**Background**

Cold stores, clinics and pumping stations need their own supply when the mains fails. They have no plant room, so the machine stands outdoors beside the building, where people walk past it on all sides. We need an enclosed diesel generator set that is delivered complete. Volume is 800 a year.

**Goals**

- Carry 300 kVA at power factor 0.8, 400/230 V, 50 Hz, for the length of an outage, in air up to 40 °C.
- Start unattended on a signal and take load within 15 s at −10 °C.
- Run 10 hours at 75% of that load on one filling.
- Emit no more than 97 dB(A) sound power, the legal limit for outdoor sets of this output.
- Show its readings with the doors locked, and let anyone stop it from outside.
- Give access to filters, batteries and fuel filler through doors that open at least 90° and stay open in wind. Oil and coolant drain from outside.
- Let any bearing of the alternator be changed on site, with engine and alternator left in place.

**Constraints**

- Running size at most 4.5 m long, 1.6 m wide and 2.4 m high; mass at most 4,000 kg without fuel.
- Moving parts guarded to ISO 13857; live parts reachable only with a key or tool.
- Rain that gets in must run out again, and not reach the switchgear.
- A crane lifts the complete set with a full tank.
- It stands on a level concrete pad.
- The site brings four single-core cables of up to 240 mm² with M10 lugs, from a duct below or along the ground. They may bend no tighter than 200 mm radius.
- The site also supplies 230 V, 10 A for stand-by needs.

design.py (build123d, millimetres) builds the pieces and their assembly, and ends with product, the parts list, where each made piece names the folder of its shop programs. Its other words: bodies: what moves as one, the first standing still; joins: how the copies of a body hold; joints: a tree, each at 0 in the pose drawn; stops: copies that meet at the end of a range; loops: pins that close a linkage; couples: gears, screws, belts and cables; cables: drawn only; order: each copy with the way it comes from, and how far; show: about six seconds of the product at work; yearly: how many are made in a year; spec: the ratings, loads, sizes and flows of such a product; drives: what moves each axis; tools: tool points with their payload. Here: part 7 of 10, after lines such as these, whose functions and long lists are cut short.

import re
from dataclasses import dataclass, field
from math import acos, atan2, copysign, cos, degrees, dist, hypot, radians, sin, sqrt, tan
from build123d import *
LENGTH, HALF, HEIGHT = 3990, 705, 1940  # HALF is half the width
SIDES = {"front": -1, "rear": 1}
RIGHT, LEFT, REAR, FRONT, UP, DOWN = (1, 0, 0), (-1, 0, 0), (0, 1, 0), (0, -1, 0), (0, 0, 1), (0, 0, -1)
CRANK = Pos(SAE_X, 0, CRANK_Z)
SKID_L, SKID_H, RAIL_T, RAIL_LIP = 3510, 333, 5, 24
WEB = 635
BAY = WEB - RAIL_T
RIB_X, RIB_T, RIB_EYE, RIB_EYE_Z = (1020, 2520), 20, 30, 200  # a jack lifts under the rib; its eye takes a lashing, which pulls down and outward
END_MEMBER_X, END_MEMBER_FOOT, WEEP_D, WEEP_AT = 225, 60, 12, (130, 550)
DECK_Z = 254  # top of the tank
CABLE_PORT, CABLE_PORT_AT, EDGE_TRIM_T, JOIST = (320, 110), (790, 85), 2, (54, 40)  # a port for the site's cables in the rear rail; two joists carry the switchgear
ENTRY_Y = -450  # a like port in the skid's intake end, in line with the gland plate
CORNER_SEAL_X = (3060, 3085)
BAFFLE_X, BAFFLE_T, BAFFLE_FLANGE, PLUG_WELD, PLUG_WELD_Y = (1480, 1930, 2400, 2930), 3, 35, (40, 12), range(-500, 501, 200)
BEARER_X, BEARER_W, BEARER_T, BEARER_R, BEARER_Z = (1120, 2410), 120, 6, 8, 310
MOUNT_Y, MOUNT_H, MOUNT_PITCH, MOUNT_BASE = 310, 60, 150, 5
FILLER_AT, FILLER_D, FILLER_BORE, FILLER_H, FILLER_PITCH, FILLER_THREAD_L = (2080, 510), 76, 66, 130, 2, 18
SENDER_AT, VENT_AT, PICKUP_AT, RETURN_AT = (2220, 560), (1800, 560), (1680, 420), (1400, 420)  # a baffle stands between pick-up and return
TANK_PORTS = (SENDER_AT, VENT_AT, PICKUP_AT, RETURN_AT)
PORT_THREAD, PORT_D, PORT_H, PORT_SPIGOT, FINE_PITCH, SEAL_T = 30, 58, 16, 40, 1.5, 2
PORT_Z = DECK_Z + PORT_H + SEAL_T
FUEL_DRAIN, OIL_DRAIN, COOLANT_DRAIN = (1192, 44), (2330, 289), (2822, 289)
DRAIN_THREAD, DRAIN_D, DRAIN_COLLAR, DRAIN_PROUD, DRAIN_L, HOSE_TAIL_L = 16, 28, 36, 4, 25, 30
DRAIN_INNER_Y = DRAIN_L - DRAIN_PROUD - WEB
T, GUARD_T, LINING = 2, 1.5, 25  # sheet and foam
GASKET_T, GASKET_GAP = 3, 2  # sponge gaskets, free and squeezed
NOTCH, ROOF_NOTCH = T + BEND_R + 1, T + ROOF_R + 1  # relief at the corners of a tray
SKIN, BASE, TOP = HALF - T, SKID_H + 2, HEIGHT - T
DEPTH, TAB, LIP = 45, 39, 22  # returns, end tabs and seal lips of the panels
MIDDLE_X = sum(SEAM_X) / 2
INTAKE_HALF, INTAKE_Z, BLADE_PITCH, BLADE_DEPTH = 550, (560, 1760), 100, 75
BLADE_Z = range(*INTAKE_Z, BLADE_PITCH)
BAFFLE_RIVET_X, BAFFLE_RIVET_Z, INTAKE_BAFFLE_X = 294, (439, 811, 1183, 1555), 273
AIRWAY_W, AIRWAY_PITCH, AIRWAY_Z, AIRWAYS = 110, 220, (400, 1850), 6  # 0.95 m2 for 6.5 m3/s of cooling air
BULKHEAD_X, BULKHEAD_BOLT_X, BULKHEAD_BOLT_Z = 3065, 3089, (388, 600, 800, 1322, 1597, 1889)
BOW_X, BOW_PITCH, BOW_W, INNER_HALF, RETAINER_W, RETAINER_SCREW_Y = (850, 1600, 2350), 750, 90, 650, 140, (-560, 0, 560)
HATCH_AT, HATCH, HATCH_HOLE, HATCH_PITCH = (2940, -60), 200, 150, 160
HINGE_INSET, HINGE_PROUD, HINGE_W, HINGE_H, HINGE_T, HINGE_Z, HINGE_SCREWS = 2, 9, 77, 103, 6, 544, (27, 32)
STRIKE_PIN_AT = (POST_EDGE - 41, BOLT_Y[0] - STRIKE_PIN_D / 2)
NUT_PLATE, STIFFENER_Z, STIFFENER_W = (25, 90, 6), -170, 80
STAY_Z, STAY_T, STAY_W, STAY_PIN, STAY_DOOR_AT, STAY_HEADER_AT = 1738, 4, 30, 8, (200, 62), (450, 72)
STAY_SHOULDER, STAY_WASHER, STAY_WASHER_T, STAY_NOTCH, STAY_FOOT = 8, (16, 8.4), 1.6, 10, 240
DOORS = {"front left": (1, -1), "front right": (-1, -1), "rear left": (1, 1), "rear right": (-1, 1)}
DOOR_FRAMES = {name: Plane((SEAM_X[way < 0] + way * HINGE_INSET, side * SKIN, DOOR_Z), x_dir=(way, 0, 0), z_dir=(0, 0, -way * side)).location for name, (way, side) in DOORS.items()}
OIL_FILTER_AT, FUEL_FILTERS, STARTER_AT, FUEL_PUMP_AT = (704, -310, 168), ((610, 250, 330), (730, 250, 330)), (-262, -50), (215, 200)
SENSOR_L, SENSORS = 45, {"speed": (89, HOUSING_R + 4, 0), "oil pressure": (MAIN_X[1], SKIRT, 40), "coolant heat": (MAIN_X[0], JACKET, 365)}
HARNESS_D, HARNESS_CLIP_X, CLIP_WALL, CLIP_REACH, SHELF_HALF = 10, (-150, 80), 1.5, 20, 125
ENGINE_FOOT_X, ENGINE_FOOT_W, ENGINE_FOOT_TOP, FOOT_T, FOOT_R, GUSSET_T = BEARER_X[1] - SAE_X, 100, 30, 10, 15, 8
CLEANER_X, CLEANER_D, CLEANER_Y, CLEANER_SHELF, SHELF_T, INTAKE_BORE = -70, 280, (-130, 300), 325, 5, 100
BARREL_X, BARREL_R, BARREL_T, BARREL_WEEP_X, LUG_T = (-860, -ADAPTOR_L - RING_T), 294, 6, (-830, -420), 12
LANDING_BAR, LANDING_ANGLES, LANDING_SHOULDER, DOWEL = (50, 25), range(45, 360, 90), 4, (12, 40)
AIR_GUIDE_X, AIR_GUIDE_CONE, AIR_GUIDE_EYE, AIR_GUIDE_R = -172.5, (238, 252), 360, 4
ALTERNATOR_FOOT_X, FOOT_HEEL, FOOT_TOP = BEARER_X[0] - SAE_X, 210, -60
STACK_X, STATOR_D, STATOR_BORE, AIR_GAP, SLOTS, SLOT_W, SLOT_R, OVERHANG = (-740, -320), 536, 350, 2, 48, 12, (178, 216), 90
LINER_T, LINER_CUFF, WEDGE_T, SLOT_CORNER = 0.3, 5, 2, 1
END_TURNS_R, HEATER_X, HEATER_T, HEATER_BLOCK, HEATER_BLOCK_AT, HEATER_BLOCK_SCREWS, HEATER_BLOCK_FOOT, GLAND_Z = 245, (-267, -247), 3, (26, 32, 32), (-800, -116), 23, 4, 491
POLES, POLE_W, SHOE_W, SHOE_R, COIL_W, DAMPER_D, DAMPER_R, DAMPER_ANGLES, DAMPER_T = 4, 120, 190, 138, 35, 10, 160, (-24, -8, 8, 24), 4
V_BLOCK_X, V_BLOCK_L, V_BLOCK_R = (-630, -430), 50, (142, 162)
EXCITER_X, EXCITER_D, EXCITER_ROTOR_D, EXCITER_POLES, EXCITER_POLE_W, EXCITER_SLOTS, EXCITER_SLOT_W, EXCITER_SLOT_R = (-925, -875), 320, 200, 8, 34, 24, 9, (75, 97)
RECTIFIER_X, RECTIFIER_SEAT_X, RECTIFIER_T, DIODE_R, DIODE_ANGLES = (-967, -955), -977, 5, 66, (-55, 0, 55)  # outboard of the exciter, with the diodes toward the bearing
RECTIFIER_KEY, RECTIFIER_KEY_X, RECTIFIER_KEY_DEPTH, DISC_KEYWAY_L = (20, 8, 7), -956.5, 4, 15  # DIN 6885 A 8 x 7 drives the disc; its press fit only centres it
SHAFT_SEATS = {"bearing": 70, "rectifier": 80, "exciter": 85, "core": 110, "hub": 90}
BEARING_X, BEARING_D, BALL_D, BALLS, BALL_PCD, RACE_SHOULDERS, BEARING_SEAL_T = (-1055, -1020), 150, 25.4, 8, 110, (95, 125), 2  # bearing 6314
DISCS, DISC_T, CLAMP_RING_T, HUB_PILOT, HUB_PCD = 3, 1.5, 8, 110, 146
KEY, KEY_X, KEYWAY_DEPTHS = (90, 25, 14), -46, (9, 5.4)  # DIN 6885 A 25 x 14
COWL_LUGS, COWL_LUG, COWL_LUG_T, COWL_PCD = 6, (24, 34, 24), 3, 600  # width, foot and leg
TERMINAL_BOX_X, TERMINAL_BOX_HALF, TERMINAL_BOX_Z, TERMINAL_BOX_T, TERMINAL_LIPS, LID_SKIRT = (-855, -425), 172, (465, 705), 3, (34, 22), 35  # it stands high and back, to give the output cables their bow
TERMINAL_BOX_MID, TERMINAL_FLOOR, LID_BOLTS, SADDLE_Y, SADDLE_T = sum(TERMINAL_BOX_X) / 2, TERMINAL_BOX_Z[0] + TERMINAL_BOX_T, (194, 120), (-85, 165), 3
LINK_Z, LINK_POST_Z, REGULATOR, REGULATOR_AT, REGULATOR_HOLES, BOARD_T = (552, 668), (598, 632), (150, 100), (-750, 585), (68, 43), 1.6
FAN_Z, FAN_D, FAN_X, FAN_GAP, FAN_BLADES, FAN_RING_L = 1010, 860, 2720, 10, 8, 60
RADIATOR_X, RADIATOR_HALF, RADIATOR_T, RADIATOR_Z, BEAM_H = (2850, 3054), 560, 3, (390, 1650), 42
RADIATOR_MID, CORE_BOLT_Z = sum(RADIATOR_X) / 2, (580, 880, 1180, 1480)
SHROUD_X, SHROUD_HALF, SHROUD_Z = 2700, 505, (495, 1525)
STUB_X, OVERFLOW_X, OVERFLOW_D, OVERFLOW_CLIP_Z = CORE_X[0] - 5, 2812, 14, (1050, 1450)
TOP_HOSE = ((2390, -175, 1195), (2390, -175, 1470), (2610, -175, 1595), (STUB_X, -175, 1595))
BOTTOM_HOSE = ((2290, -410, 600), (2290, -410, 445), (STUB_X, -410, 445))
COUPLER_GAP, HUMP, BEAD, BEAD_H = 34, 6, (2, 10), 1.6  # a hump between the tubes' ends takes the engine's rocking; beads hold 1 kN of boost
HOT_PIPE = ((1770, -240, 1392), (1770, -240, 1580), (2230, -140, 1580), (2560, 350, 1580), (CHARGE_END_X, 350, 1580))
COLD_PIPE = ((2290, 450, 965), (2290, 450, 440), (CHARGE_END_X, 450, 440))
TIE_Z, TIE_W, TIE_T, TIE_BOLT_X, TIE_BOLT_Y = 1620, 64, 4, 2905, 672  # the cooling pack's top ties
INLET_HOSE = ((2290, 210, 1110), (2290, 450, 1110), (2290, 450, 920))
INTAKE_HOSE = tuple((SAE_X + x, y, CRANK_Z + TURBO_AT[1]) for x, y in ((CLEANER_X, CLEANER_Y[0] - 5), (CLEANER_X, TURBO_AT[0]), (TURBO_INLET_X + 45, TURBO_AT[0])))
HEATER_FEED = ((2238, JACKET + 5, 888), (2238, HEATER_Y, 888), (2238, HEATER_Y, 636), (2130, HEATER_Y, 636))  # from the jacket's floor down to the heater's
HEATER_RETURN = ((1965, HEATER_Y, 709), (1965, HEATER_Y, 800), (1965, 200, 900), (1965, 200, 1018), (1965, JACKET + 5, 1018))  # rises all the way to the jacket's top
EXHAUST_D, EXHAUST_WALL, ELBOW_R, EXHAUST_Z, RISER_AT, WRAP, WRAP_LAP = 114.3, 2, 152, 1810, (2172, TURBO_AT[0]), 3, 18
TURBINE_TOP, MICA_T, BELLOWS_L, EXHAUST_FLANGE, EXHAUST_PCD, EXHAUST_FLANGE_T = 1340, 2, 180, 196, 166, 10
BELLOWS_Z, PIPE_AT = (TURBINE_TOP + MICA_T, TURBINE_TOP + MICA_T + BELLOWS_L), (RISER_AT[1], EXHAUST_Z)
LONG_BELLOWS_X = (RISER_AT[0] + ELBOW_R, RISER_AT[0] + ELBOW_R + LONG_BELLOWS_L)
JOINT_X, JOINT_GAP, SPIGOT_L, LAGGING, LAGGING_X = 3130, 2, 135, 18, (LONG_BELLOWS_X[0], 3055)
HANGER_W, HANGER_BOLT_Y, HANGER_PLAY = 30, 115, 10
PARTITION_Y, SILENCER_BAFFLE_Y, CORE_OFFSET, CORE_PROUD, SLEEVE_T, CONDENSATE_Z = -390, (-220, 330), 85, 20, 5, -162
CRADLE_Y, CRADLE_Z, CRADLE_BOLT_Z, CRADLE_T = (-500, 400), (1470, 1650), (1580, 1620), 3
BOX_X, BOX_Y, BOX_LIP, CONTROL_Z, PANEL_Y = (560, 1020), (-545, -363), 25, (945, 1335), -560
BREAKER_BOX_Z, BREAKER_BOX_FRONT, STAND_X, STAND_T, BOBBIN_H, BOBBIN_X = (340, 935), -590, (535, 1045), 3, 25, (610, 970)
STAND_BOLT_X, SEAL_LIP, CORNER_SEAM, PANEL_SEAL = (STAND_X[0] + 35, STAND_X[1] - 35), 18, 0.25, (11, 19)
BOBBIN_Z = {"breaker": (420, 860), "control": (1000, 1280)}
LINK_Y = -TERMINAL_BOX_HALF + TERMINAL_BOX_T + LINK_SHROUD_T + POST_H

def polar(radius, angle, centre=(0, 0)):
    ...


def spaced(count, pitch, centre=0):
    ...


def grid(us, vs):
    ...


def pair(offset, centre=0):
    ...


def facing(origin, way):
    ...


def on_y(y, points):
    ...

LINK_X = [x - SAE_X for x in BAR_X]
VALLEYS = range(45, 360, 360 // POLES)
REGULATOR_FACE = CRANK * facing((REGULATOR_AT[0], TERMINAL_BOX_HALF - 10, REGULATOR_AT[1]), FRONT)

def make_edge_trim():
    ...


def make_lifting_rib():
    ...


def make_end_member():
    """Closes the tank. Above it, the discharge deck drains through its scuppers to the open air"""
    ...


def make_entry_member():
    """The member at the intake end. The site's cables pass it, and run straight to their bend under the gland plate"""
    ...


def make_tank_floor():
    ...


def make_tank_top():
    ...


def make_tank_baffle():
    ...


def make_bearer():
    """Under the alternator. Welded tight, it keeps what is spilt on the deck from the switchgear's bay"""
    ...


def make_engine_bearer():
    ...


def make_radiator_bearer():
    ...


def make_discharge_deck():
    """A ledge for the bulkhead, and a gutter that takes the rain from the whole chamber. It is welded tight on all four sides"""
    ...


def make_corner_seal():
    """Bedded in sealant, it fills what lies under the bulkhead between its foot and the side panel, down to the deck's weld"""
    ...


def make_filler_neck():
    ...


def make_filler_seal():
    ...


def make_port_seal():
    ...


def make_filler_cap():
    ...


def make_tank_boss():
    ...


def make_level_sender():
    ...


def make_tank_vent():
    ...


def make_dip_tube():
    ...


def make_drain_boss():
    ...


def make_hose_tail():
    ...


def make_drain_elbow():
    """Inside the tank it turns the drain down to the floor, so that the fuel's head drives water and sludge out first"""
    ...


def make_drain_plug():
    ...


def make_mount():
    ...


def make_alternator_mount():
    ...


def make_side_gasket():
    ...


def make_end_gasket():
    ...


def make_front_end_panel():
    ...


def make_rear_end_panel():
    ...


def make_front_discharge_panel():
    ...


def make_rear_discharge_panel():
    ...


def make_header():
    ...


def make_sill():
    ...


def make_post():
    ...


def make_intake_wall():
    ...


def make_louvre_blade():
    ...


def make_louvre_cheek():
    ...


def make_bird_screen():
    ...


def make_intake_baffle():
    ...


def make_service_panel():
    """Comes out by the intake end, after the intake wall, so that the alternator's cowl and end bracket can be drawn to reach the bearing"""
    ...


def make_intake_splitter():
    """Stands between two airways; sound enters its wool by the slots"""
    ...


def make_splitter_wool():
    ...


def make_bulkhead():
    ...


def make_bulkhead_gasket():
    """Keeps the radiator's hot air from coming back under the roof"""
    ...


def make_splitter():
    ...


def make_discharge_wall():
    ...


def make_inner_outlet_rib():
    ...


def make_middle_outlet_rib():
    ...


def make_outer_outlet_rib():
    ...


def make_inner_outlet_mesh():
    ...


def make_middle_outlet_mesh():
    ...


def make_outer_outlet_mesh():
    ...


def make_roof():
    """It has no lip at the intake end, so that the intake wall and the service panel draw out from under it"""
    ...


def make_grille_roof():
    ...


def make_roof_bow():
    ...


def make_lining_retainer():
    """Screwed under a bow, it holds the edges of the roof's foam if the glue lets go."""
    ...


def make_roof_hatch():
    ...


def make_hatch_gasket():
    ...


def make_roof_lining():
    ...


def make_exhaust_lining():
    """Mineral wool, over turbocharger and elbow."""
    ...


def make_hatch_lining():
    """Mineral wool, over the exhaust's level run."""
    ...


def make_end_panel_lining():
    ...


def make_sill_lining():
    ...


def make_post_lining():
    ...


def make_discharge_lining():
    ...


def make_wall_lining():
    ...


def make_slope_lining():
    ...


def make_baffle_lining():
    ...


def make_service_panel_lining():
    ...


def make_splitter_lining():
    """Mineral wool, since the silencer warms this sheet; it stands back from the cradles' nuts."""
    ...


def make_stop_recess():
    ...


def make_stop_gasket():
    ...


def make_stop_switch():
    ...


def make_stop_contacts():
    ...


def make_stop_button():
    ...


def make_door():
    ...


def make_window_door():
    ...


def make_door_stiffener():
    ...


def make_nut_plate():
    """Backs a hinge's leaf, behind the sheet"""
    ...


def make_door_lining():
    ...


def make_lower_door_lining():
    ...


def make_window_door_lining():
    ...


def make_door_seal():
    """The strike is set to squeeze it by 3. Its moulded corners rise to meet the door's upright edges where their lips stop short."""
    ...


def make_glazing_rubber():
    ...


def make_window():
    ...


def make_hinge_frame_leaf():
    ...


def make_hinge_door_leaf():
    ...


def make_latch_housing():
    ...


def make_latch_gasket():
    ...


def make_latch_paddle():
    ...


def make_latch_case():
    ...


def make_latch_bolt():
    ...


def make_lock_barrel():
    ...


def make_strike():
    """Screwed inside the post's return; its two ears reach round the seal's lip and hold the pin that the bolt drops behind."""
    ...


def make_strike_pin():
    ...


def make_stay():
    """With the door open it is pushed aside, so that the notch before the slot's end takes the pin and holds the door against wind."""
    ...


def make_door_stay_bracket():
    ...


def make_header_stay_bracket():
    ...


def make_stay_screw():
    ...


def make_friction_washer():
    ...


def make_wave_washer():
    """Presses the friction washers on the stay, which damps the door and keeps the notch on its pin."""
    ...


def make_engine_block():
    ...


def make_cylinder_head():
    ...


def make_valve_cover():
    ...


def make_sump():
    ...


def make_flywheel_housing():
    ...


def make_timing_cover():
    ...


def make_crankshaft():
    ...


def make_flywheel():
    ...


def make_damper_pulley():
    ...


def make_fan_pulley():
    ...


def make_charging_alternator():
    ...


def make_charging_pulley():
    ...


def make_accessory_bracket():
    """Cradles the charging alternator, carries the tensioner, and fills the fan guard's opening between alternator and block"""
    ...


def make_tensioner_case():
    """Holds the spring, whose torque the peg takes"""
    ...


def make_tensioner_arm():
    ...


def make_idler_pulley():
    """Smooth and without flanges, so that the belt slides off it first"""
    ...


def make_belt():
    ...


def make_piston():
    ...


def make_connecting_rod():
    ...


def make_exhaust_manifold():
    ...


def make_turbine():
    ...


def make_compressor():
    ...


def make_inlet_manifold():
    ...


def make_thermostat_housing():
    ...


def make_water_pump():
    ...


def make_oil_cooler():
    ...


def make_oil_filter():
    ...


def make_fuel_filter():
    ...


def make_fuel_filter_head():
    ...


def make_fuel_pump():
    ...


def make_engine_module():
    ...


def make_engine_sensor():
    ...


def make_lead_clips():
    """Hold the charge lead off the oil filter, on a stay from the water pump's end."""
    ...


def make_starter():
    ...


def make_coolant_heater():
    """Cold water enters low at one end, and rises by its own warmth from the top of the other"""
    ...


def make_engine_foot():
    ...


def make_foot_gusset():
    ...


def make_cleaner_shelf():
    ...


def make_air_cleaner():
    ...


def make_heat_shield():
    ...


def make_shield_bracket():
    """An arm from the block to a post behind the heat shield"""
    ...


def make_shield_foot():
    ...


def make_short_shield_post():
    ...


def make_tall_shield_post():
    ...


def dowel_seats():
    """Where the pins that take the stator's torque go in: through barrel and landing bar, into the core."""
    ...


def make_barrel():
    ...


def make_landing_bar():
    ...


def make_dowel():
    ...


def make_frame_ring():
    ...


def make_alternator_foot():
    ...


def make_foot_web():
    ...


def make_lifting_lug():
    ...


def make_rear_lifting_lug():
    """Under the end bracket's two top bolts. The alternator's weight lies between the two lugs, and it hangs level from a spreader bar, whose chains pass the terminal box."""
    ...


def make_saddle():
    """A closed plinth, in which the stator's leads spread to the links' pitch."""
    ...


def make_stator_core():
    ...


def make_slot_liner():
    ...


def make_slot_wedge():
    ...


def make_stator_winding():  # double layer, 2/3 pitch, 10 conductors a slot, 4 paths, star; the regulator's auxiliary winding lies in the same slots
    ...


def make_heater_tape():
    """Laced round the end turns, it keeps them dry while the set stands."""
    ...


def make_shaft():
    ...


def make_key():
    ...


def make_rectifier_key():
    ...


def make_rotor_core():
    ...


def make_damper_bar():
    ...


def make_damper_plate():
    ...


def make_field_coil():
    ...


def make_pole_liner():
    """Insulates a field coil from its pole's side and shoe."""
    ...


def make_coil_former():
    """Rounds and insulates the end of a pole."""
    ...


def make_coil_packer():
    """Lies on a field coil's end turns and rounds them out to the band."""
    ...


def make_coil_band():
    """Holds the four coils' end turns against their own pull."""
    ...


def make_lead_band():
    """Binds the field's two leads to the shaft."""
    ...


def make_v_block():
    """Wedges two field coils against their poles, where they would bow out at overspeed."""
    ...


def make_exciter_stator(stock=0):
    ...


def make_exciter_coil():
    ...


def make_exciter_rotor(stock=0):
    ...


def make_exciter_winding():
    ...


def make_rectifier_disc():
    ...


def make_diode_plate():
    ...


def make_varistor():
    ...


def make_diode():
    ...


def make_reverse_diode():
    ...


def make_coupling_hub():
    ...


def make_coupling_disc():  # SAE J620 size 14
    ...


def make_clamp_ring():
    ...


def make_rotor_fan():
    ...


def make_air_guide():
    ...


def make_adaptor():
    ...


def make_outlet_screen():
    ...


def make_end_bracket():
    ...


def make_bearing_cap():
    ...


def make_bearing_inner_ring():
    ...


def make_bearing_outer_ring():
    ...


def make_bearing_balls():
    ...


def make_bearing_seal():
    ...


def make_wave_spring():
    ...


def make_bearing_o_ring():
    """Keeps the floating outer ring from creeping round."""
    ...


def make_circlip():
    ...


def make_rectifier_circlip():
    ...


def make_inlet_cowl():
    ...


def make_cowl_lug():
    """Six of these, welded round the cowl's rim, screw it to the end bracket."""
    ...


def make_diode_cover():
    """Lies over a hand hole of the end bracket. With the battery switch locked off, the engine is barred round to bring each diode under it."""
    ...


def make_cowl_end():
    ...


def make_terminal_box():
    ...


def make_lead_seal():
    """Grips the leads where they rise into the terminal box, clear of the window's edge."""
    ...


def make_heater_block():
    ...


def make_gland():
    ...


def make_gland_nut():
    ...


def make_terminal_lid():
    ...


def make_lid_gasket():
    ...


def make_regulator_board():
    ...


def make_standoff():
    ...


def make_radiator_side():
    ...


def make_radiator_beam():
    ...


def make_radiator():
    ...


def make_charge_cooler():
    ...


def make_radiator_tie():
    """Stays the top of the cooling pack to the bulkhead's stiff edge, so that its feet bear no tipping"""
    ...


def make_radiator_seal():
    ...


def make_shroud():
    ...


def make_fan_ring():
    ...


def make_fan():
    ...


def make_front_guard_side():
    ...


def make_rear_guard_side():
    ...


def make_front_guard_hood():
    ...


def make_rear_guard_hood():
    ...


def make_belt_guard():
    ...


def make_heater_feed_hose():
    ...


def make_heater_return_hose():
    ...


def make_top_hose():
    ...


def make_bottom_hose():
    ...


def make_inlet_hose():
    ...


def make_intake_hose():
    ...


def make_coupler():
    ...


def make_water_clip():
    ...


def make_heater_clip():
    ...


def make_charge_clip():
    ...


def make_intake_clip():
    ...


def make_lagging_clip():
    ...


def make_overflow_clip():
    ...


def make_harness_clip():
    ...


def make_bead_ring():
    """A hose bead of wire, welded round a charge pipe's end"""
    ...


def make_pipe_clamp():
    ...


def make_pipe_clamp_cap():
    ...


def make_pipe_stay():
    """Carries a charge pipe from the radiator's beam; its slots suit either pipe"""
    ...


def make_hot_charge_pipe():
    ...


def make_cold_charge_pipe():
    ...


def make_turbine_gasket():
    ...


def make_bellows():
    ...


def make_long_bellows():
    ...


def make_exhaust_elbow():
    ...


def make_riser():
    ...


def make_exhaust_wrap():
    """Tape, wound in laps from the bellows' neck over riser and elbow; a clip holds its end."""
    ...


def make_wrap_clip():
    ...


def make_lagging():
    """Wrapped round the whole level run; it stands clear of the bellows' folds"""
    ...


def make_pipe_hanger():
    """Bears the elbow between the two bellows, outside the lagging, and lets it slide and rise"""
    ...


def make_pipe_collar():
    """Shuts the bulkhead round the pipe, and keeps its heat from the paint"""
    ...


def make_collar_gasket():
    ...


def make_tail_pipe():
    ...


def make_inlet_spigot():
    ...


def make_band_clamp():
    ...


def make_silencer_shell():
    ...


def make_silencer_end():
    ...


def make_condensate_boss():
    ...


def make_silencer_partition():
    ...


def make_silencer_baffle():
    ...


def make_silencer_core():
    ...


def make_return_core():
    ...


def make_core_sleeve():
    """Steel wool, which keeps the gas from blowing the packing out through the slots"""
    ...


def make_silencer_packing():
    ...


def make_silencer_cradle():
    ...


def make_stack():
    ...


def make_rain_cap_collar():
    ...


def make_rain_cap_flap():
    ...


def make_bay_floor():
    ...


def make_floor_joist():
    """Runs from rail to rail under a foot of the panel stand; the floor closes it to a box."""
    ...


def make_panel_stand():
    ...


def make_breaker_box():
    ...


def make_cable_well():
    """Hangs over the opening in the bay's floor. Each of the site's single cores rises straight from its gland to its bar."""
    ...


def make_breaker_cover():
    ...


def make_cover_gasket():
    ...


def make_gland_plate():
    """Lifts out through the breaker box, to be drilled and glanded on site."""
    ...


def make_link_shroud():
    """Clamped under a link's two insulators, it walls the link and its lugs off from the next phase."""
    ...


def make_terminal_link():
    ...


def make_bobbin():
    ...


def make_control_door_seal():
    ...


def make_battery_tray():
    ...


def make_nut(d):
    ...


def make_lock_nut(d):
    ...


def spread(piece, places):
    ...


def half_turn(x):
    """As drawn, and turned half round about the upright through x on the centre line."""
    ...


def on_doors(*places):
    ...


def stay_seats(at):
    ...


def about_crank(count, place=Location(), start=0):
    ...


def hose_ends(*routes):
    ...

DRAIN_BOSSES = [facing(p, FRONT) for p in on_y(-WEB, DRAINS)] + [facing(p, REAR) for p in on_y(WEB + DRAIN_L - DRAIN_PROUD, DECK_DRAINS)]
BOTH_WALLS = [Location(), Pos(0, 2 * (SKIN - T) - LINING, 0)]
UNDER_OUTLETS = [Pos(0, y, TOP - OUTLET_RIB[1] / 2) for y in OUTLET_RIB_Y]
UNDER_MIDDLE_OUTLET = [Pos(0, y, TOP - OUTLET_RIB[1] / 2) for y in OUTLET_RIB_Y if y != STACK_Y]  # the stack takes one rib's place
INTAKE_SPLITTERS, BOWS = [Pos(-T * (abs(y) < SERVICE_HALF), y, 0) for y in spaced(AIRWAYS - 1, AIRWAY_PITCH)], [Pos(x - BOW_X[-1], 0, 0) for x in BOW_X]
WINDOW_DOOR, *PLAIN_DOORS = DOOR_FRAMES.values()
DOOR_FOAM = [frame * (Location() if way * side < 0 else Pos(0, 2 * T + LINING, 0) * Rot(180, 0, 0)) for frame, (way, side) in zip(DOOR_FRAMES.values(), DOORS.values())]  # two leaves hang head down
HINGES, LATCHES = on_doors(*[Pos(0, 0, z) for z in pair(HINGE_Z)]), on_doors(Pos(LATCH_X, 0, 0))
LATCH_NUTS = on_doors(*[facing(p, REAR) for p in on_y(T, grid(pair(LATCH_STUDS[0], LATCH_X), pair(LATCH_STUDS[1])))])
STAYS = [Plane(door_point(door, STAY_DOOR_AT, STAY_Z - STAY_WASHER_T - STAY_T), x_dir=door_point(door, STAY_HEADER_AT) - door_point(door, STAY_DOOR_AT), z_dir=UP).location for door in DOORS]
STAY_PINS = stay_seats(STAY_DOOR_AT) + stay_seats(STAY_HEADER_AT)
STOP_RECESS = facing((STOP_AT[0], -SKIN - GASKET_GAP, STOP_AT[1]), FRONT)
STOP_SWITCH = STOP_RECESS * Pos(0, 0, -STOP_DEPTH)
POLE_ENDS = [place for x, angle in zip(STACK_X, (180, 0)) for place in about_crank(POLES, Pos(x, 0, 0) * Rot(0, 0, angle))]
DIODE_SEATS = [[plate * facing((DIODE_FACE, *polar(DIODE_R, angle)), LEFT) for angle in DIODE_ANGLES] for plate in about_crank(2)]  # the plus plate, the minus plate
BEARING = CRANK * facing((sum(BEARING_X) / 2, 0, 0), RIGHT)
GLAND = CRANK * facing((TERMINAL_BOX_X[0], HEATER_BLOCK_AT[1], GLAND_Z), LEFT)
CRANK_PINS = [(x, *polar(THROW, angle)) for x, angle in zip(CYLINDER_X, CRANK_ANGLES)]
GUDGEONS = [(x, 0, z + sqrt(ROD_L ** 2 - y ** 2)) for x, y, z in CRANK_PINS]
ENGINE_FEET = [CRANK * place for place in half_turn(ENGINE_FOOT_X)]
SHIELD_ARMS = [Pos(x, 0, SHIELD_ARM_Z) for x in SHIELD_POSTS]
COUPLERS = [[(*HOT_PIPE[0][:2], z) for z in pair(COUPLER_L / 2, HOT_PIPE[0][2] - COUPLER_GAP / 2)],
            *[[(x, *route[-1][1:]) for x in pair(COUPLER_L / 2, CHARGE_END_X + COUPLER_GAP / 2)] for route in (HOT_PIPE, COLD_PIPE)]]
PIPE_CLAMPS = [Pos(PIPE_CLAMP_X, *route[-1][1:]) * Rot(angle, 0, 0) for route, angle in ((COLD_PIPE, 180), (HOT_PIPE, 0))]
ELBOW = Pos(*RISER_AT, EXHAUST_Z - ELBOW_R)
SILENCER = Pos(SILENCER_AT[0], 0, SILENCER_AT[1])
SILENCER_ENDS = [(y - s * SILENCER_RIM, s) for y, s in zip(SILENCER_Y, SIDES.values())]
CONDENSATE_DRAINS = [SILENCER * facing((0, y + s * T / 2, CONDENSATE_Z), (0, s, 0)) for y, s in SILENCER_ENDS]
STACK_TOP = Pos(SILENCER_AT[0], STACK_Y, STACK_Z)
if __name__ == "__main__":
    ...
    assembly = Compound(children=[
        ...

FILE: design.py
        *spread(make_edge_trim(), [Location(), Pos(END_MEMBER_X + BAY, ENTRY_Y - CABLE_PORT_AT[0], 0) * Rot(0, 0, 90)]),  # Edge trim
        *spread(make_lifting_rib(), [Pos(x, s * WEB, 0) * Rot(0, 0, 90 - 90 * s) for s in SIDES.values() for x in RIB_X]),  # Lifting rib
        make_entry_member(),  # Entry member-1
        Pos(SKID_L, 0, 0) * Rot(0, 0, 180) * make_end_member(),  # End member-1
        make_tank_floor(),  # Tank floor-1
        make_tank_top(),  # Tank top-1
        *spread(make_tank_baffle(), [Pos(x, 0, 0) for x in BAFFLE_X]),  # Tank baffle
        make_bearer(),  # Bearer-1
        make_engine_bearer(),  # Engine bearer-1
        make_radiator_bearer(),  # Radiator bearer-1
        make_bay_floor(),  # Bay floor-1
        *spread(make_floor_joist(), [Pos(x, 0, 0) for x in STAND_BOLT_X]),  # Floor joist
        make_battery_tray(),  # Battery tray-1
        make_discharge_deck(),  # Discharge deck-1
        Pos(*FILLER_AT, DECK_Z) * make_filler_neck(),  # Filler neck-1
        Pos(*FILLER_AT, DECK_Z + FILLER_H - SEAL_T / 4) * make_filler_seal(),  # Filler seal-1
        Pos(*FILLER_AT, DECK_Z + FILLER_H + SEAL_T) * make_filler_cap(),  # Filler cap-1
        *spread(make_tank_boss(), [Pos(*at, DECK_Z) for at in TANK_PORTS]),  # Tank boss
        *spread(make_port_seal(), [Pos(*at, PORT_Z - SEAL_T) for at in TANK_PORTS]),  # Port seal
        Pos(*SENDER_AT, PORT_Z) * make_level_sender(),  # Level sender-1
        Pos(*VENT_AT, PORT_Z) * make_tank_vent(),  # Tank vent-1
        *spread(make_dip_tube(), [Pos(*at, PORT_Z) for at in (PICKUP_AT, RETURN_AT)]),  # Dip tube
        *spread(make_drain_boss(), DRAIN_BOSSES),  # Drain boss
        *spread(make_drain_plug(), [boss * Pos(0, 0, DRAIN_PROUD) for boss in DRAIN_BOSSES + CONDENSATE_DRAINS]),  # Drain plug
        facing((FUEL_DRAIN[0], DRAIN_INNER_Y, FUEL_DRAIN[1]), REAR) * make_drain_elbow(),  # Drain elbow-1
        *spread(make_hose_tail(), [facing(p, REAR) for p in on_y(DRAIN_INNER_Y, (OIL_DRAIN, COOLANT_DRAIN))]),  # Hose tail
        *spread(make_mount(), [Pos(*at, BEARER_Z) for at in grid(BEARER_X[1:], pair(MOUNT_Y))]),  # Mount
        *spread(make_alternator_mount(), [Pos(*at, BEARER_Z) for at in grid(BEARER_X[:1], pair(MOUNT_Y))]),  # Alternator mount
        *spread(make_side_gasket(), [Location(), Pos(0, 0, SKID_H + BASE) * Rot(180, 0, 0)]),  # Side gasket
        *spread(make_end_gasket(), [*half_turn(SKID_L / 2), Pos(BULKHEAD_X, 0, 0), Pos(END_MEMBER_X - DEPTH - 10, 0, 0)]),  # End gasket

        make_front_end_panel(),  # Front end panel-1
        make_rear_end_panel(),  # Rear end panel-1
        make_front_discharge_panel(),  # Front discharge panel-1
        make_rear_discharge_panel(),  # Rear discharge panel-1
        *spread(make_header(), half_turn(MIDDLE_X)),  # Header
        *spread(make_sill(), half_turn(MIDDLE_X)),  # Sill
        *spread(make_post(), half_turn(MIDDLE_X)),  # Post
        make_intake_wall(),  # Intake wall-1
        *spread(make_louvre_blade(), [Pos(0, 0, z) for z in BLADE_Z]),  # Louvre blade
        *spread(make_louvre_cheek(), [Pos(0, 0, sum(INTAKE_Z) / 2) * Rot(angle, 0, 0) for angle in (0, 180)]),  # Louvre cheek
        Pos(0, 0, sum(INTAKE_Z) / 2) * make_bird_screen(),  # Bird screen-1
        make_intake_baffle(),  # Intake baffle-1
        *spread(make_intake_splitter(), INTAKE_SPLITTERS),  # Intake splitter
        *spread(make_splitter_wool(), INTAKE_SPLITTERS),  # Splitter wool
        make_bulkhead(),  # Bulkhead-1
        make_bulkhead_gasket(),  # Bulkhead gasket-1
        Pos(T + NOTCH + LIP - BULKHEAD_X, 0, 0) * make_bulkhead_gasket(),  # Wall gasket-1

        *spread(make_corner_seal(), half_turn(sum(CORNER_SEAL_X) / 2)),  # Corner seal
        make_splitter(),  # Splitter-1
        make_discharge_wall(),  # Discharge wall-1
        make_roof(),  # Roof-1
        make_grille_roof(),  # Grille roof-1
        *spread(make_inner_outlet_rib(), UNDER_OUTLETS),  # Inner outlet rib
        *spread(make_middle_outlet_rib(), UNDER_MIDDLE_OUTLET),  # Middle outlet rib
        *spread(make_outer_outlet_rib(), UNDER_OUTLETS),  # Outer outlet rib
        make_inner_outlet_mesh(),  # Inner outlet mesh-1
        make_middle_outlet_mesh(),  # Middle outlet mesh-1
        make_outer_outlet_mesh(),  # Outer outlet mesh-1
        *spread(make_roof_bow(), BOWS),  # Roof bow
        *spread(make_lining_retainer(), BOWS),  # Lining retainer
        make_roof_hatch(),  # Roof hatch-1
        Pos(*HATCH_AT, HEIGHT + GASKET_GAP) * make_hatch_gasket(),  # Hatch gasket-1
        *spread(make_roof_lining(), [Pos(x - BOW_PITCH / 2, 0, 0) for x in BOW_X[:-1]]),  # Roof lining
        Pos(BOW_X[-1] - BOW_PITCH / 2, 0, 0) * make_exhaust_lining(),  # Exhaust lining-1
        make_hatch_lining(),  # Hatch lining-1
        *spread(make_end_panel_lining(), BOTH_WALLS),  # End panel lining
        *spread(make_sill_lining(), BOTH_WALLS),  # Sill lining
        *spread(make_post_lining(), BOTH_WALLS),  # Post lining
        *spread(make_discharge_lining(), BOTH_WALLS),  # Discharge lining
        make_wall_lining(),  # Wall lining-1
        make_slope_lining(),  # Slope lining-1
        *spread(make_baffle_lining(), half_turn(INTAKE_BAFFLE_X + T + LINING / 2)),  # Baffle lining
        make_service_panel(),  # Service panel-1
        *spread(make_service_panel_lining(), [Pos(0, y, 0) for y in spaced(3, AIRWAY_PITCH)]),  # Service panel lining
        make_splitter_lining(),  # Splitter lining-1
        STOP_RECESS * make_stop_recess(),  # Stop recess-1
        STOP_RECESS * make_stop_gasket(),  # Stop gasket-1
        STOP_SWITCH * make_stop_switch(),  # Stop switch-1
        STOP_SWITCH * make_stop_contacts(),  # Stop contacts-1
        STOP_SWITCH * make_stop_button(),  # Stop button-1

        WINDOW_DOOR * make_window_door(),  # Window door-1
        WINDOW_DOOR * make_window_door_lining(),  # Window door lining-1
        WINDOW_DOOR * make_glazing_rubber(),  # Glazing rubber-1
        WINDOW_DOOR * make_window(),  # Window-1
        *spread(make_door(), PLAIN_DOORS),  # Door
        *spread(make_door_lining(), DOOR_FOAM[1:]),  # Door lining
        *spread(make_lower_door_lining(), DOOR_FOAM),  # Lower door lining
        *spread(make_door_stiffener(), [DOOR_FRAMES[door] * Pos(0, 0, -way * side * STIFFENER_Z) for door, (way, side) in DOORS.items()]),  # Door stiffener
        *spread(make_nut_plate(), on_doors(*[Pos(x, T, z) for x, z in grid(pair(HINGE_SCREWS[0]), pair(HINGE_Z))])),  # Nut plate
        *spread(make_door_seal(), on_doors()),  # Door seal
        *spread(make_hinge_frame_leaf(), HINGES),  # Hinge frame leaf
        *spread(make_hinge_door_leaf(), HINGES),  # Hinge door leaf
        *spread(make_latch_housing(), LATCHES),  # Latch housing
        *spread(make_latch_gasket(), [latch * facing((0, -GASKET_GAP, 0), FRONT) for latch in LATCHES]),  # Latch gasket
        *spread(make_latch_paddle(), LATCHES),  # Latch paddle
        *spread(make_latch_case(), LATCHES),  # Latch case
        *spread(make_latch_bolt(), LATCHES),  # Latch bolt
        *spread(make_lock_barrel(), LATCHES),  # Lock barrel
        *spread(make_nut(5), LATCH_NUTS),  # Latch nut
        *spread(make_strike(), on_doors()),  # Strike
        *spread(make_strike_pin(), on_doors(Pos(*STRIKE_PIN_AT))),  # Strike pin
        *spread(make_stay(), STAYS),  # Stay
        *spread(make_door_stay_bracket(), stay_seats(STAY_DOOR_AT)),  # Door stay bracket
        *spread(make_header_stay_bracket(), stay_seats(STAY_HEADER_AT)),  # Header stay bracket
        *spread(make_stay_screw(), STAY_PINS),  # Stay screw
        *spread(make_friction_washer(), [pin * Pos(0, 0, z) for z in (0, STAY_WASHER_T + STAY_T) for pin in STAY_PINS]),  # Friction washer
        *spread(make_wave_washer(), [pin * Pos(0, 0, 2 * STAY_WASHER_T + STAY_T) for pin in STAY_PINS]),  # Wave washer
        *spread(make_lock_nut(6), [pin * facing((0, 0, -STAY_T), DOWN) for pin in STAY_PINS]),  # Stay nut

        CRANK * make_engine_block(),  # Engine block-1
        CRANK * make_cylinder_head(),  # Cylinder head-1
        CRANK * make_valve_cover(),  # Valve cover-1
        CRANK * make_sump(),  # Sump-1
        CRANK * make_flywheel_housing(),  # Flywheel housing-1
        CRANK * make_timing_cover(),  # Timing cover-1
        CRANK * make_crankshaft(),  # Crankshaft-1
        CRANK * make_flywheel(),  # Flywheel-1
        CRANK * make_damper_pulley(),  # Damper pulley-1
        *spread(make_piston(), [CRANK * Pos(*at) for at in GUDGEONS]),  # Piston
        *spread(make_connecting_rod(), [CRANK * facing(pin, Vector(gudgeon) - Vector(pin)) for pin, gudgeon in zip(CRANK_PINS, GUDGEONS)]),  # Connecting rod
        CRANK * make_fan_pulley(),  # Fan pulley-1
        CRANK * make_charging_alternator(),  # Charging alternator-1
        CRANK * make_charging_pulley(),  # Charging pulley-1
        CRANK * make_accessory_bracket(),  # Accessory bracket-1
        CRANK * make_tensioner_case(),  # Tensioner case-1
        CRANK * make_tensioner_arm(),  # Tensioner arm-1
        CRANK * make_idler_pulley(),  # Idler pulley-1
        CRANK * make_belt(),  # Belt-1
        CRANK * make_exhaust_manifold(),  # Exhaust manifold-1
        CRANK * make_turbine(),  # Turbine-1
        CRANK * make_compressor(),  # Compressor-1
        CRANK * make_inlet_manifold(),  # Inlet manifold-1
        CRANK * make_thermostat_housing(),  # Thermostat housing-1
        CRANK * make_water_pump(),  # Water pump-1
        CRANK * make_oil_cooler(),  # Oil cooler-1
        CRANK * Pos(*OIL_FILTER_AT) * make_oil_filter(),  # Oil filter-1
        CRANK * make_fuel_filter_head(),  # Fuel filter head-1
        *spread(make_fuel_filter(), [CRANK * Pos(*at) for at in FUEL_FILTERS]),  # Fuel filter
        CRANK * make_fuel_pump(),  # Fuel pump-1
        CRANK * make_engine_module(),  # Engine module-1
        *spread(make_engine_sensor(), [CRANK * facing(at, REAR) for at in SENSORS.values()]),  # Engine sensor
        CRANK * make_lead_clips(),  # Lead clips-1
        CRANK * make_starter(),  # Starter-1
        CRANK * make_coolant_heater(),  # Coolant heater-1
        make_heater_feed_hose(),  # Heater feed hose-1
        make_heater_return_hose(),  # Heater return hose-1
        *spread(make_heater_clip(), hose_ends(HEATER_FEED, HEATER_RETURN)),  # Heater clip
        *spread(make_engine_foot(), ENGINE_FEET),  # Engine foot
        *spread(make_foot_gusset(), [foot * Pos(x, 0, 0) for foot in ENGINE_FEET for x in pair((ENGINE_FOOT_W - GUSSET_T) / 2)]),  # Foot gusset
        CRANK * make_cleaner_shelf(),  # Cleaner shelf-1
        *spread(make_harness_clip(), [CRANK * Plane((x, s * SHELF_HALF, CLEANER_SHELF), x_dir=UP, z_dir=(s, 0, 0)).location for s in SIDES.values() for x in HARNESS_CLIP_X]),  # Harness clip
        CRANK * make_air_cleaner(),  # Air cleaner-1
        make_heat_shield(),  # Heat shield-1
        *spread(make_shield_bracket(), SHIELD_ARMS),  # Shield bracket
        *spread(make_shield_foot(), SHIELD_ARMS),  # Shield foot
        make_short_shield_post(),  # Short shield post-1
        make_tall_shield_post(),  # Tall shield post-1

        CRANK * make_barrel(),  # Barrel-1
        *spread(make_landing_bar(), about_crank(len(LANDING_ANGLES), start=LANDING_ANGLES[0] - 90)),  # Landing bar
        *spread(make_dowel(), [CRANK * seat for seat in dowel_seats()]),  # Dowel
        *spread(make_frame_ring(), [CRANK * Pos(x, 0, 0) * Rot(0, 0, angle) for x, angle in zip(BARREL_X, (180, 0))]),  # Frame ring
        *spread(make_alternator_foot(), [CRANK * place for place in half_turn(ALTERNATOR_FOOT_X)]),  # Alternator foot
        *spread(make_foot_web(), [CRANK * place * Pos(x, 0, 0) for place in half_turn(ALTERNATOR_FOOT_X) for x in (0, BEARER_W - FOOT_T)]),  # Foot web
        CRANK * make_lifting_lug(),  # Lifting lug-1
        CRANK * make_rear_lifting_lug(),  # Rear lifting lug-1
        CRANK * make_saddle(),  # Saddle-1
        CRANK * make_stator_core(),  # Stator core-1
        *spread(make_slot_liner(), about_crank(SLOTS)),  # Slot liner
        *spread(make_slot_wedge(), about_crank(SLOTS, Pos(0, 0, SLOT_R[0] + WEDGE_T / 2))),  # Slot wedge
        CRANK * make_stator_winding(),  # Stator winding-1
        CRANK * make_heater_tape(),  # Heater tape-1
        CRANK * make_shaft(),  # Shaft-1
        CRANK * Pos(KEY_X, 0, SHAFT_SEATS["hub"] / 2 - KEYWAY_DEPTHS[0]) * make_key(),  # Key-1
        CRANK * Pos(RECTIFIER_KEY_X, 0, SHAFT_SEATS["rectifier"] / 2 - RECTIFIER_KEY_DEPTH) * make_rectifier_key(),  # Rectifier key-1
        CRANK * make_rotor_core(),  # Rotor core-1
        *spread(make_damper_bar(), [pole * Pos(0, *polar(DAMPER_R, 90 + angle)) for pole in about_crank(POLES) for angle in DAMPER_ANGLES]),  # Damper bar
        *spread(make_damper_plate(), [place for x in (STACK_X[0] - DAMPER_T, STACK_X[1]) for place in about_crank(POLES, Pos(x, 0, 0))]),  # Damper plate
        *spread(make_pole_liner(), [pole * Rot(0, 0, angle) for pole in about_crank(POLES, Pos(sum(STACK_X) / 2, 0, 0)) for angle in (0, 180)]),  # Pole liner
        *spread(make_field_coil(), about_crank(POLES, Pos(sum(STACK_X) / 2, 0, 0))),  # Field coil
        *spread(make_coil_former(), POLE_ENDS),  # Coil former
        *spread(make_coil_packer(), POLE_ENDS),  # Coil packer
        *spread(make_coil_band(), POLE_ENDS[::POLES]),  # Coil band
        CRANK * make_lead_band(),  # Lead band-1
        *spread(make_v_block(), [valley * Pos(x, 0, 0) for valley in about_crank(POLES, start=VALLEYS[0] - 90) for x in V_BLOCK_X]),  # V block
        CRANK * make_exciter_stator(),  # Exciter stator-1
        *spread(make_exciter_coil(), about_crank(EXCITER_POLES, Pos(sum(EXCITER_X) / 2, 0, 0))),  # Exciter coil
        CRANK * make_exciter_rotor(),  # Exciter rotor-1
        CRANK * make_exciter_winding(),  # Exciter winding-1
        CRANK * make_rectifier_disc(),  # Rectifier disc-1
        *spread(make_diode_plate(), about_crank(2)),  # Diode plate
        *spread(make_diode(), DIODE_SEATS[0]),  # Diode
        *spread(make_reverse_diode(), DIODE_SEATS[1]),  # Reverse diode
        CRANK * facing((RECTIFIER_X[0], 0, DIODE_R), LEFT) * make_varistor(),  # Varistor-1
        CRANK * make_coupling_hub(),  # Coupling hub-1
        *spread(make_coupling_disc(), [CRANK * Pos(k * DISC_T, 0, 0) for k in range(DISCS)]),  # Coupling disc
        CRANK * make_clamp_ring(),  # Clamp ring-1
        CRANK * make_rotor_fan(),  # Rotor fan-1
        CRANK * facing((AIR_GUIDE_X, 0, 0), LEFT) * make_air_guide(),  # Air guide-1
        CRANK * make_adaptor(),  # Adaptor-1
        *spread(make_outlet_screen(), about_crank(2)),  # Outlet screen
        CRANK * make_end_bracket(),  # End bracket-1
        CRANK * make_bearing_cap(),  # Bearing cap-1
        BEARING * make_bearing_inner_ring(),  # Bearing inner ring-1
        BEARING * make_bearing_balls(),  # Bearing balls-1
        BEARING * make_bearing_outer_ring(),  # Bearing outer ring-1
        *spread(make_bearing_seal(), [CRANK * facing((x, 0, 0), way) * Pos(0, 0, 1) for x, way in zip(BEARING_X, (RIGHT, LEFT))]),  # Bearing seal
        CRANK * facing((BEARING_X[0], 0, 0), LEFT) * make_wave_spring(),  # Wave spring-1
        BEARING * make_bearing_o_ring(),  # Bearing O-ring-1
        CRANK * make_circlip(),  # Circlip-1
        CRANK * make_rectifier_circlip(),  # Rectifier circlip-1
        CRANK * make_inlet_cowl(),  # Inlet cowl-1
        CRANK * make_cowl_end(),  # Cowl end-1
        *spread(make_cowl_lug(), about_crank(COWL_LUGS)),  # Cowl lug
        CRANK * make_diode_cover(),  # Diode cover-1
        CRANK * make_terminal_box(),  # Terminal box-1
        CRANK * make_terminal_lid(),  # Terminal lid-1
        CRANK * Pos(TERMINAL_BOX_MID, 0, TERMINAL_BOX_Z[1] + GASKET_GAP) * make_lid_gasket(),  # Lid gasket-1
        CRANK * Pos(0, 0, TERMINAL_FLOOR) * make_lead_seal(),  # Lead seal-1
        CRANK * Pos(*HEATER_BLOCK_AT, TERMINAL_FLOOR) * make_heater_block(),  # Heater block-1
        GLAND * make_gland(),  # Gland-1
        GLAND * facing((0, 0, -TERMINAL_BOX_T), DOWN) * make_gland_nut(),  # Gland nut-1
        *spread(make_terminal_link(), [CRANK * Pos(x, LINK_Y, 0) for x in LINK_X]),  # Terminal link
        *spread(make_link_shroud(), [CRANK * Pos(x, TERMINAL_BOX_T - TERMINAL_BOX_HALF, 0) for x in LINK_X]),  # Link shroud
        REGULATOR_FACE * make_regulator_board(),  # Regulator board-1
        *spread(make_standoff(), [REGULATOR_FACE * Pos(*at, -10) for at in grid(*map(pair, REGULATOR_HOLES))]),  # Standoff

        *spread(make_radiator_side(), half_turn(RADIATOR_MID)),  # Radiator side
        *spread(make_radiator_beam(), [Location(), Pos(2 * RADIATOR_MID, 0, sum(RADIATOR_Z)) * Rot(0, 180, 0)]),  # Radiator beam
        make_radiator(),  # Radiator-1
        make_charge_cooler(),  # Charge cooler-1
        make_radiator_seal(),  # Radiator seal-1
        make_shroud(),  # Shroud-1
        Pos(SHROUD_X + T, 0, FAN_Z) * make_fan_ring(),  # Fan ring-1
        CRANK * make_fan(),  # Fan-1
        make_front_guard_side(),  # Front guard side-1
        make_front_guard_hood(),  # Front guard hood-1
        make_rear_guard_side(),  # Rear guard side-1
        make_rear_guard_hood(),  # Rear guard hood-1
        make_belt_guard(),  # Belt guard-1
        make_top_hose(),  # Top hose-1
        make_bottom_hose(),  # Bottom hose-1
        make_intake_hose(),  # Intake hose-1
        make_inlet_hose(),  # Inlet hose-1
        make_hot_charge_pipe(),  # Hot charge pipe-1
        make_cold_charge_pipe(),  # Cold charge pipe-1
        *spread(make_coupler(), hose_ends(*COUPLERS)[::2]),  # Coupler
        *spread(make_water_clip(), hose_ends(TOP_HOSE, BOTTOM_HOSE)),  # Water clip
        *spread(make_charge_clip(), hose_ends(*COUPLERS, INLET_HOSE)),  # Charge clip
        *spread(make_bead_ring(), [end * Pos(0, 0, sum(BEAD) / 2) for end in hose_ends(COLD_PIPE, HOT_PIPE)]),  # Bead ring
        *spread(make_pipe_clamp(), PIPE_CLAMPS),  # Pipe clamp
        *spread(make_pipe_clamp_cap(), [place * Rot(180, 0, 0) for place in PIPE_CLAMPS]),  # Pipe clamp cap
        *spread(make_pipe_stay(), PIPE_CLAMPS),  # Pipe stay
        *spread(make_radiator_tie(), [Location(), Pos(0, 0, 2 * TIE_Z) * Rot(180, 0, 0)]),  # Radiator tie
        *spread(make_intake_clip(), hose_ends(INTAKE_HOSE)),  # Intake clip
        *spread(make_overflow_clip(), [Pos(OVERFLOW_X, -SHROUD_HALF, z) for z in OVERFLOW_CLIP_Z]),  # Overflow clip

        Pos(*RISER_AT, TURBINE_TOP) * make_turbine_gasket(),  # Turbine gasket-1
        CRANK * make_bellows(),  # Bellows-1
        Pos(*RISER_AT, BELLOWS_Z[1]) * make_riser(),  # Riser-1
        ELBOW * make_exhaust_elbow(),  # Exhaust elbow-1
        ELBOW * make_exhaust_wrap(),  # Exhaust wrap-1
        ELBOW * Pos(0, 0, -23) * Rot(0, 0, 90) * make_wrap_clip(),  # Wrap clip-1
        facing((LONG_BELLOWS_X[0], *PIPE_AT), RIGHT) * make_long_bellows(),  # Long bellows-1
        facing((LONG_BELLOWS_X[1], *PIPE_AT), RIGHT) * make_tail_pipe(),  # Tail pipe-1
        facing((LAGGING_X[0], *PIPE_AT), RIGHT) * make_lagging(),  # Lagging-1
        *spread(make_lagging_clip(), hose_ends([(x, *PIPE_AT) for x in (BOW_X[-1] + HANGER_W / 2, LAGGING_X[1])])),  # Lagging clip
        Pos(BOW_X[-1], *PIPE_AT) * make_pipe_hanger(),  # Pipe hanger-1
        make_pipe_collar(),  # Pipe collar-1
        make_collar_gasket(),  # Collar gasket-1
        facing((JOINT_X, *PIPE_AT), RIGHT) * make_band_clamp(),  # Band clamp-1
        facing((JOINT_X, *PIPE_AT), RIGHT) * make_inlet_spigot(),  # Inlet spigot-1
        SILENCER * make_silencer_shell(),  # Silencer shell-1
        *spread(make_silencer_end(), [SILENCER * Pos(0, y, 0) for y, _ in SILENCER_ENDS]),  # Silencer end
        *spread(make_condensate_boss(), CONDENSATE_DRAINS),  # Condensate boss
        SILENCER * Pos(0, PARTITION_Y, 0) * make_silencer_partition(),  # Silencer partition-1
        *spread(make_silencer_baffle(), [SILENCER * Pos(0, y, 0) for y in SILENCER_BAFFLE_Y]),  # Silencer baffle
        SILENCER * Pos(0, 0, CORE_OFFSET) * make_silencer_core(),  # Silencer core-1
        SILENCER * Pos(0, 0, -CORE_OFFSET) * make_return_core(),  # Return core-1
        *spread(make_core_sleeve(), [SILENCER * Pos(0, 0, z) for z in pair(CORE_OFFSET)]),  # Core sleeve
        SILENCER * make_silencer_packing(),  # Silencer packing-1
        *spread(make_silencer_cradle(), [Pos(0, y - CRADLE_Y[0], 0) for y in CRADLE_Y]),  # Silencer cradle
        STACK_TOP * Rot(180, 0, 0) * make_stack(),  # Stack-1
        STACK_TOP * make_rain_cap_collar(),  # Rain cap collar-1
        STACK_TOP * make_rain_cap_flap(),  # Rain cap flap-1

        make_panel_stand(),  # Panel stand-1

        *spread(make_bobbin(), [facing(p, REAR) for zs in BOBBIN_Z.values() for p in on_y(BOX_Y[1], grid(BOBBIN_X, zs))]),  # Bobbin
        make_breaker_box(),  # Breaker box-1
        make_breaker_cover(),  # Breaker cover-1
        make_cable_well(),  # Cable well-1
        make_gland_plate(),  # Gland plate-1
        facing((sum(BOX_X) / 2, BREAKER_BOX_FRONT - GASKET_GAP, sum(BREAKER_BOX_Z) / 2), FRONT) * make_cover_gasket(),  # Cover gasket-1
        make_control_door_seal(),  # Control door seal-1
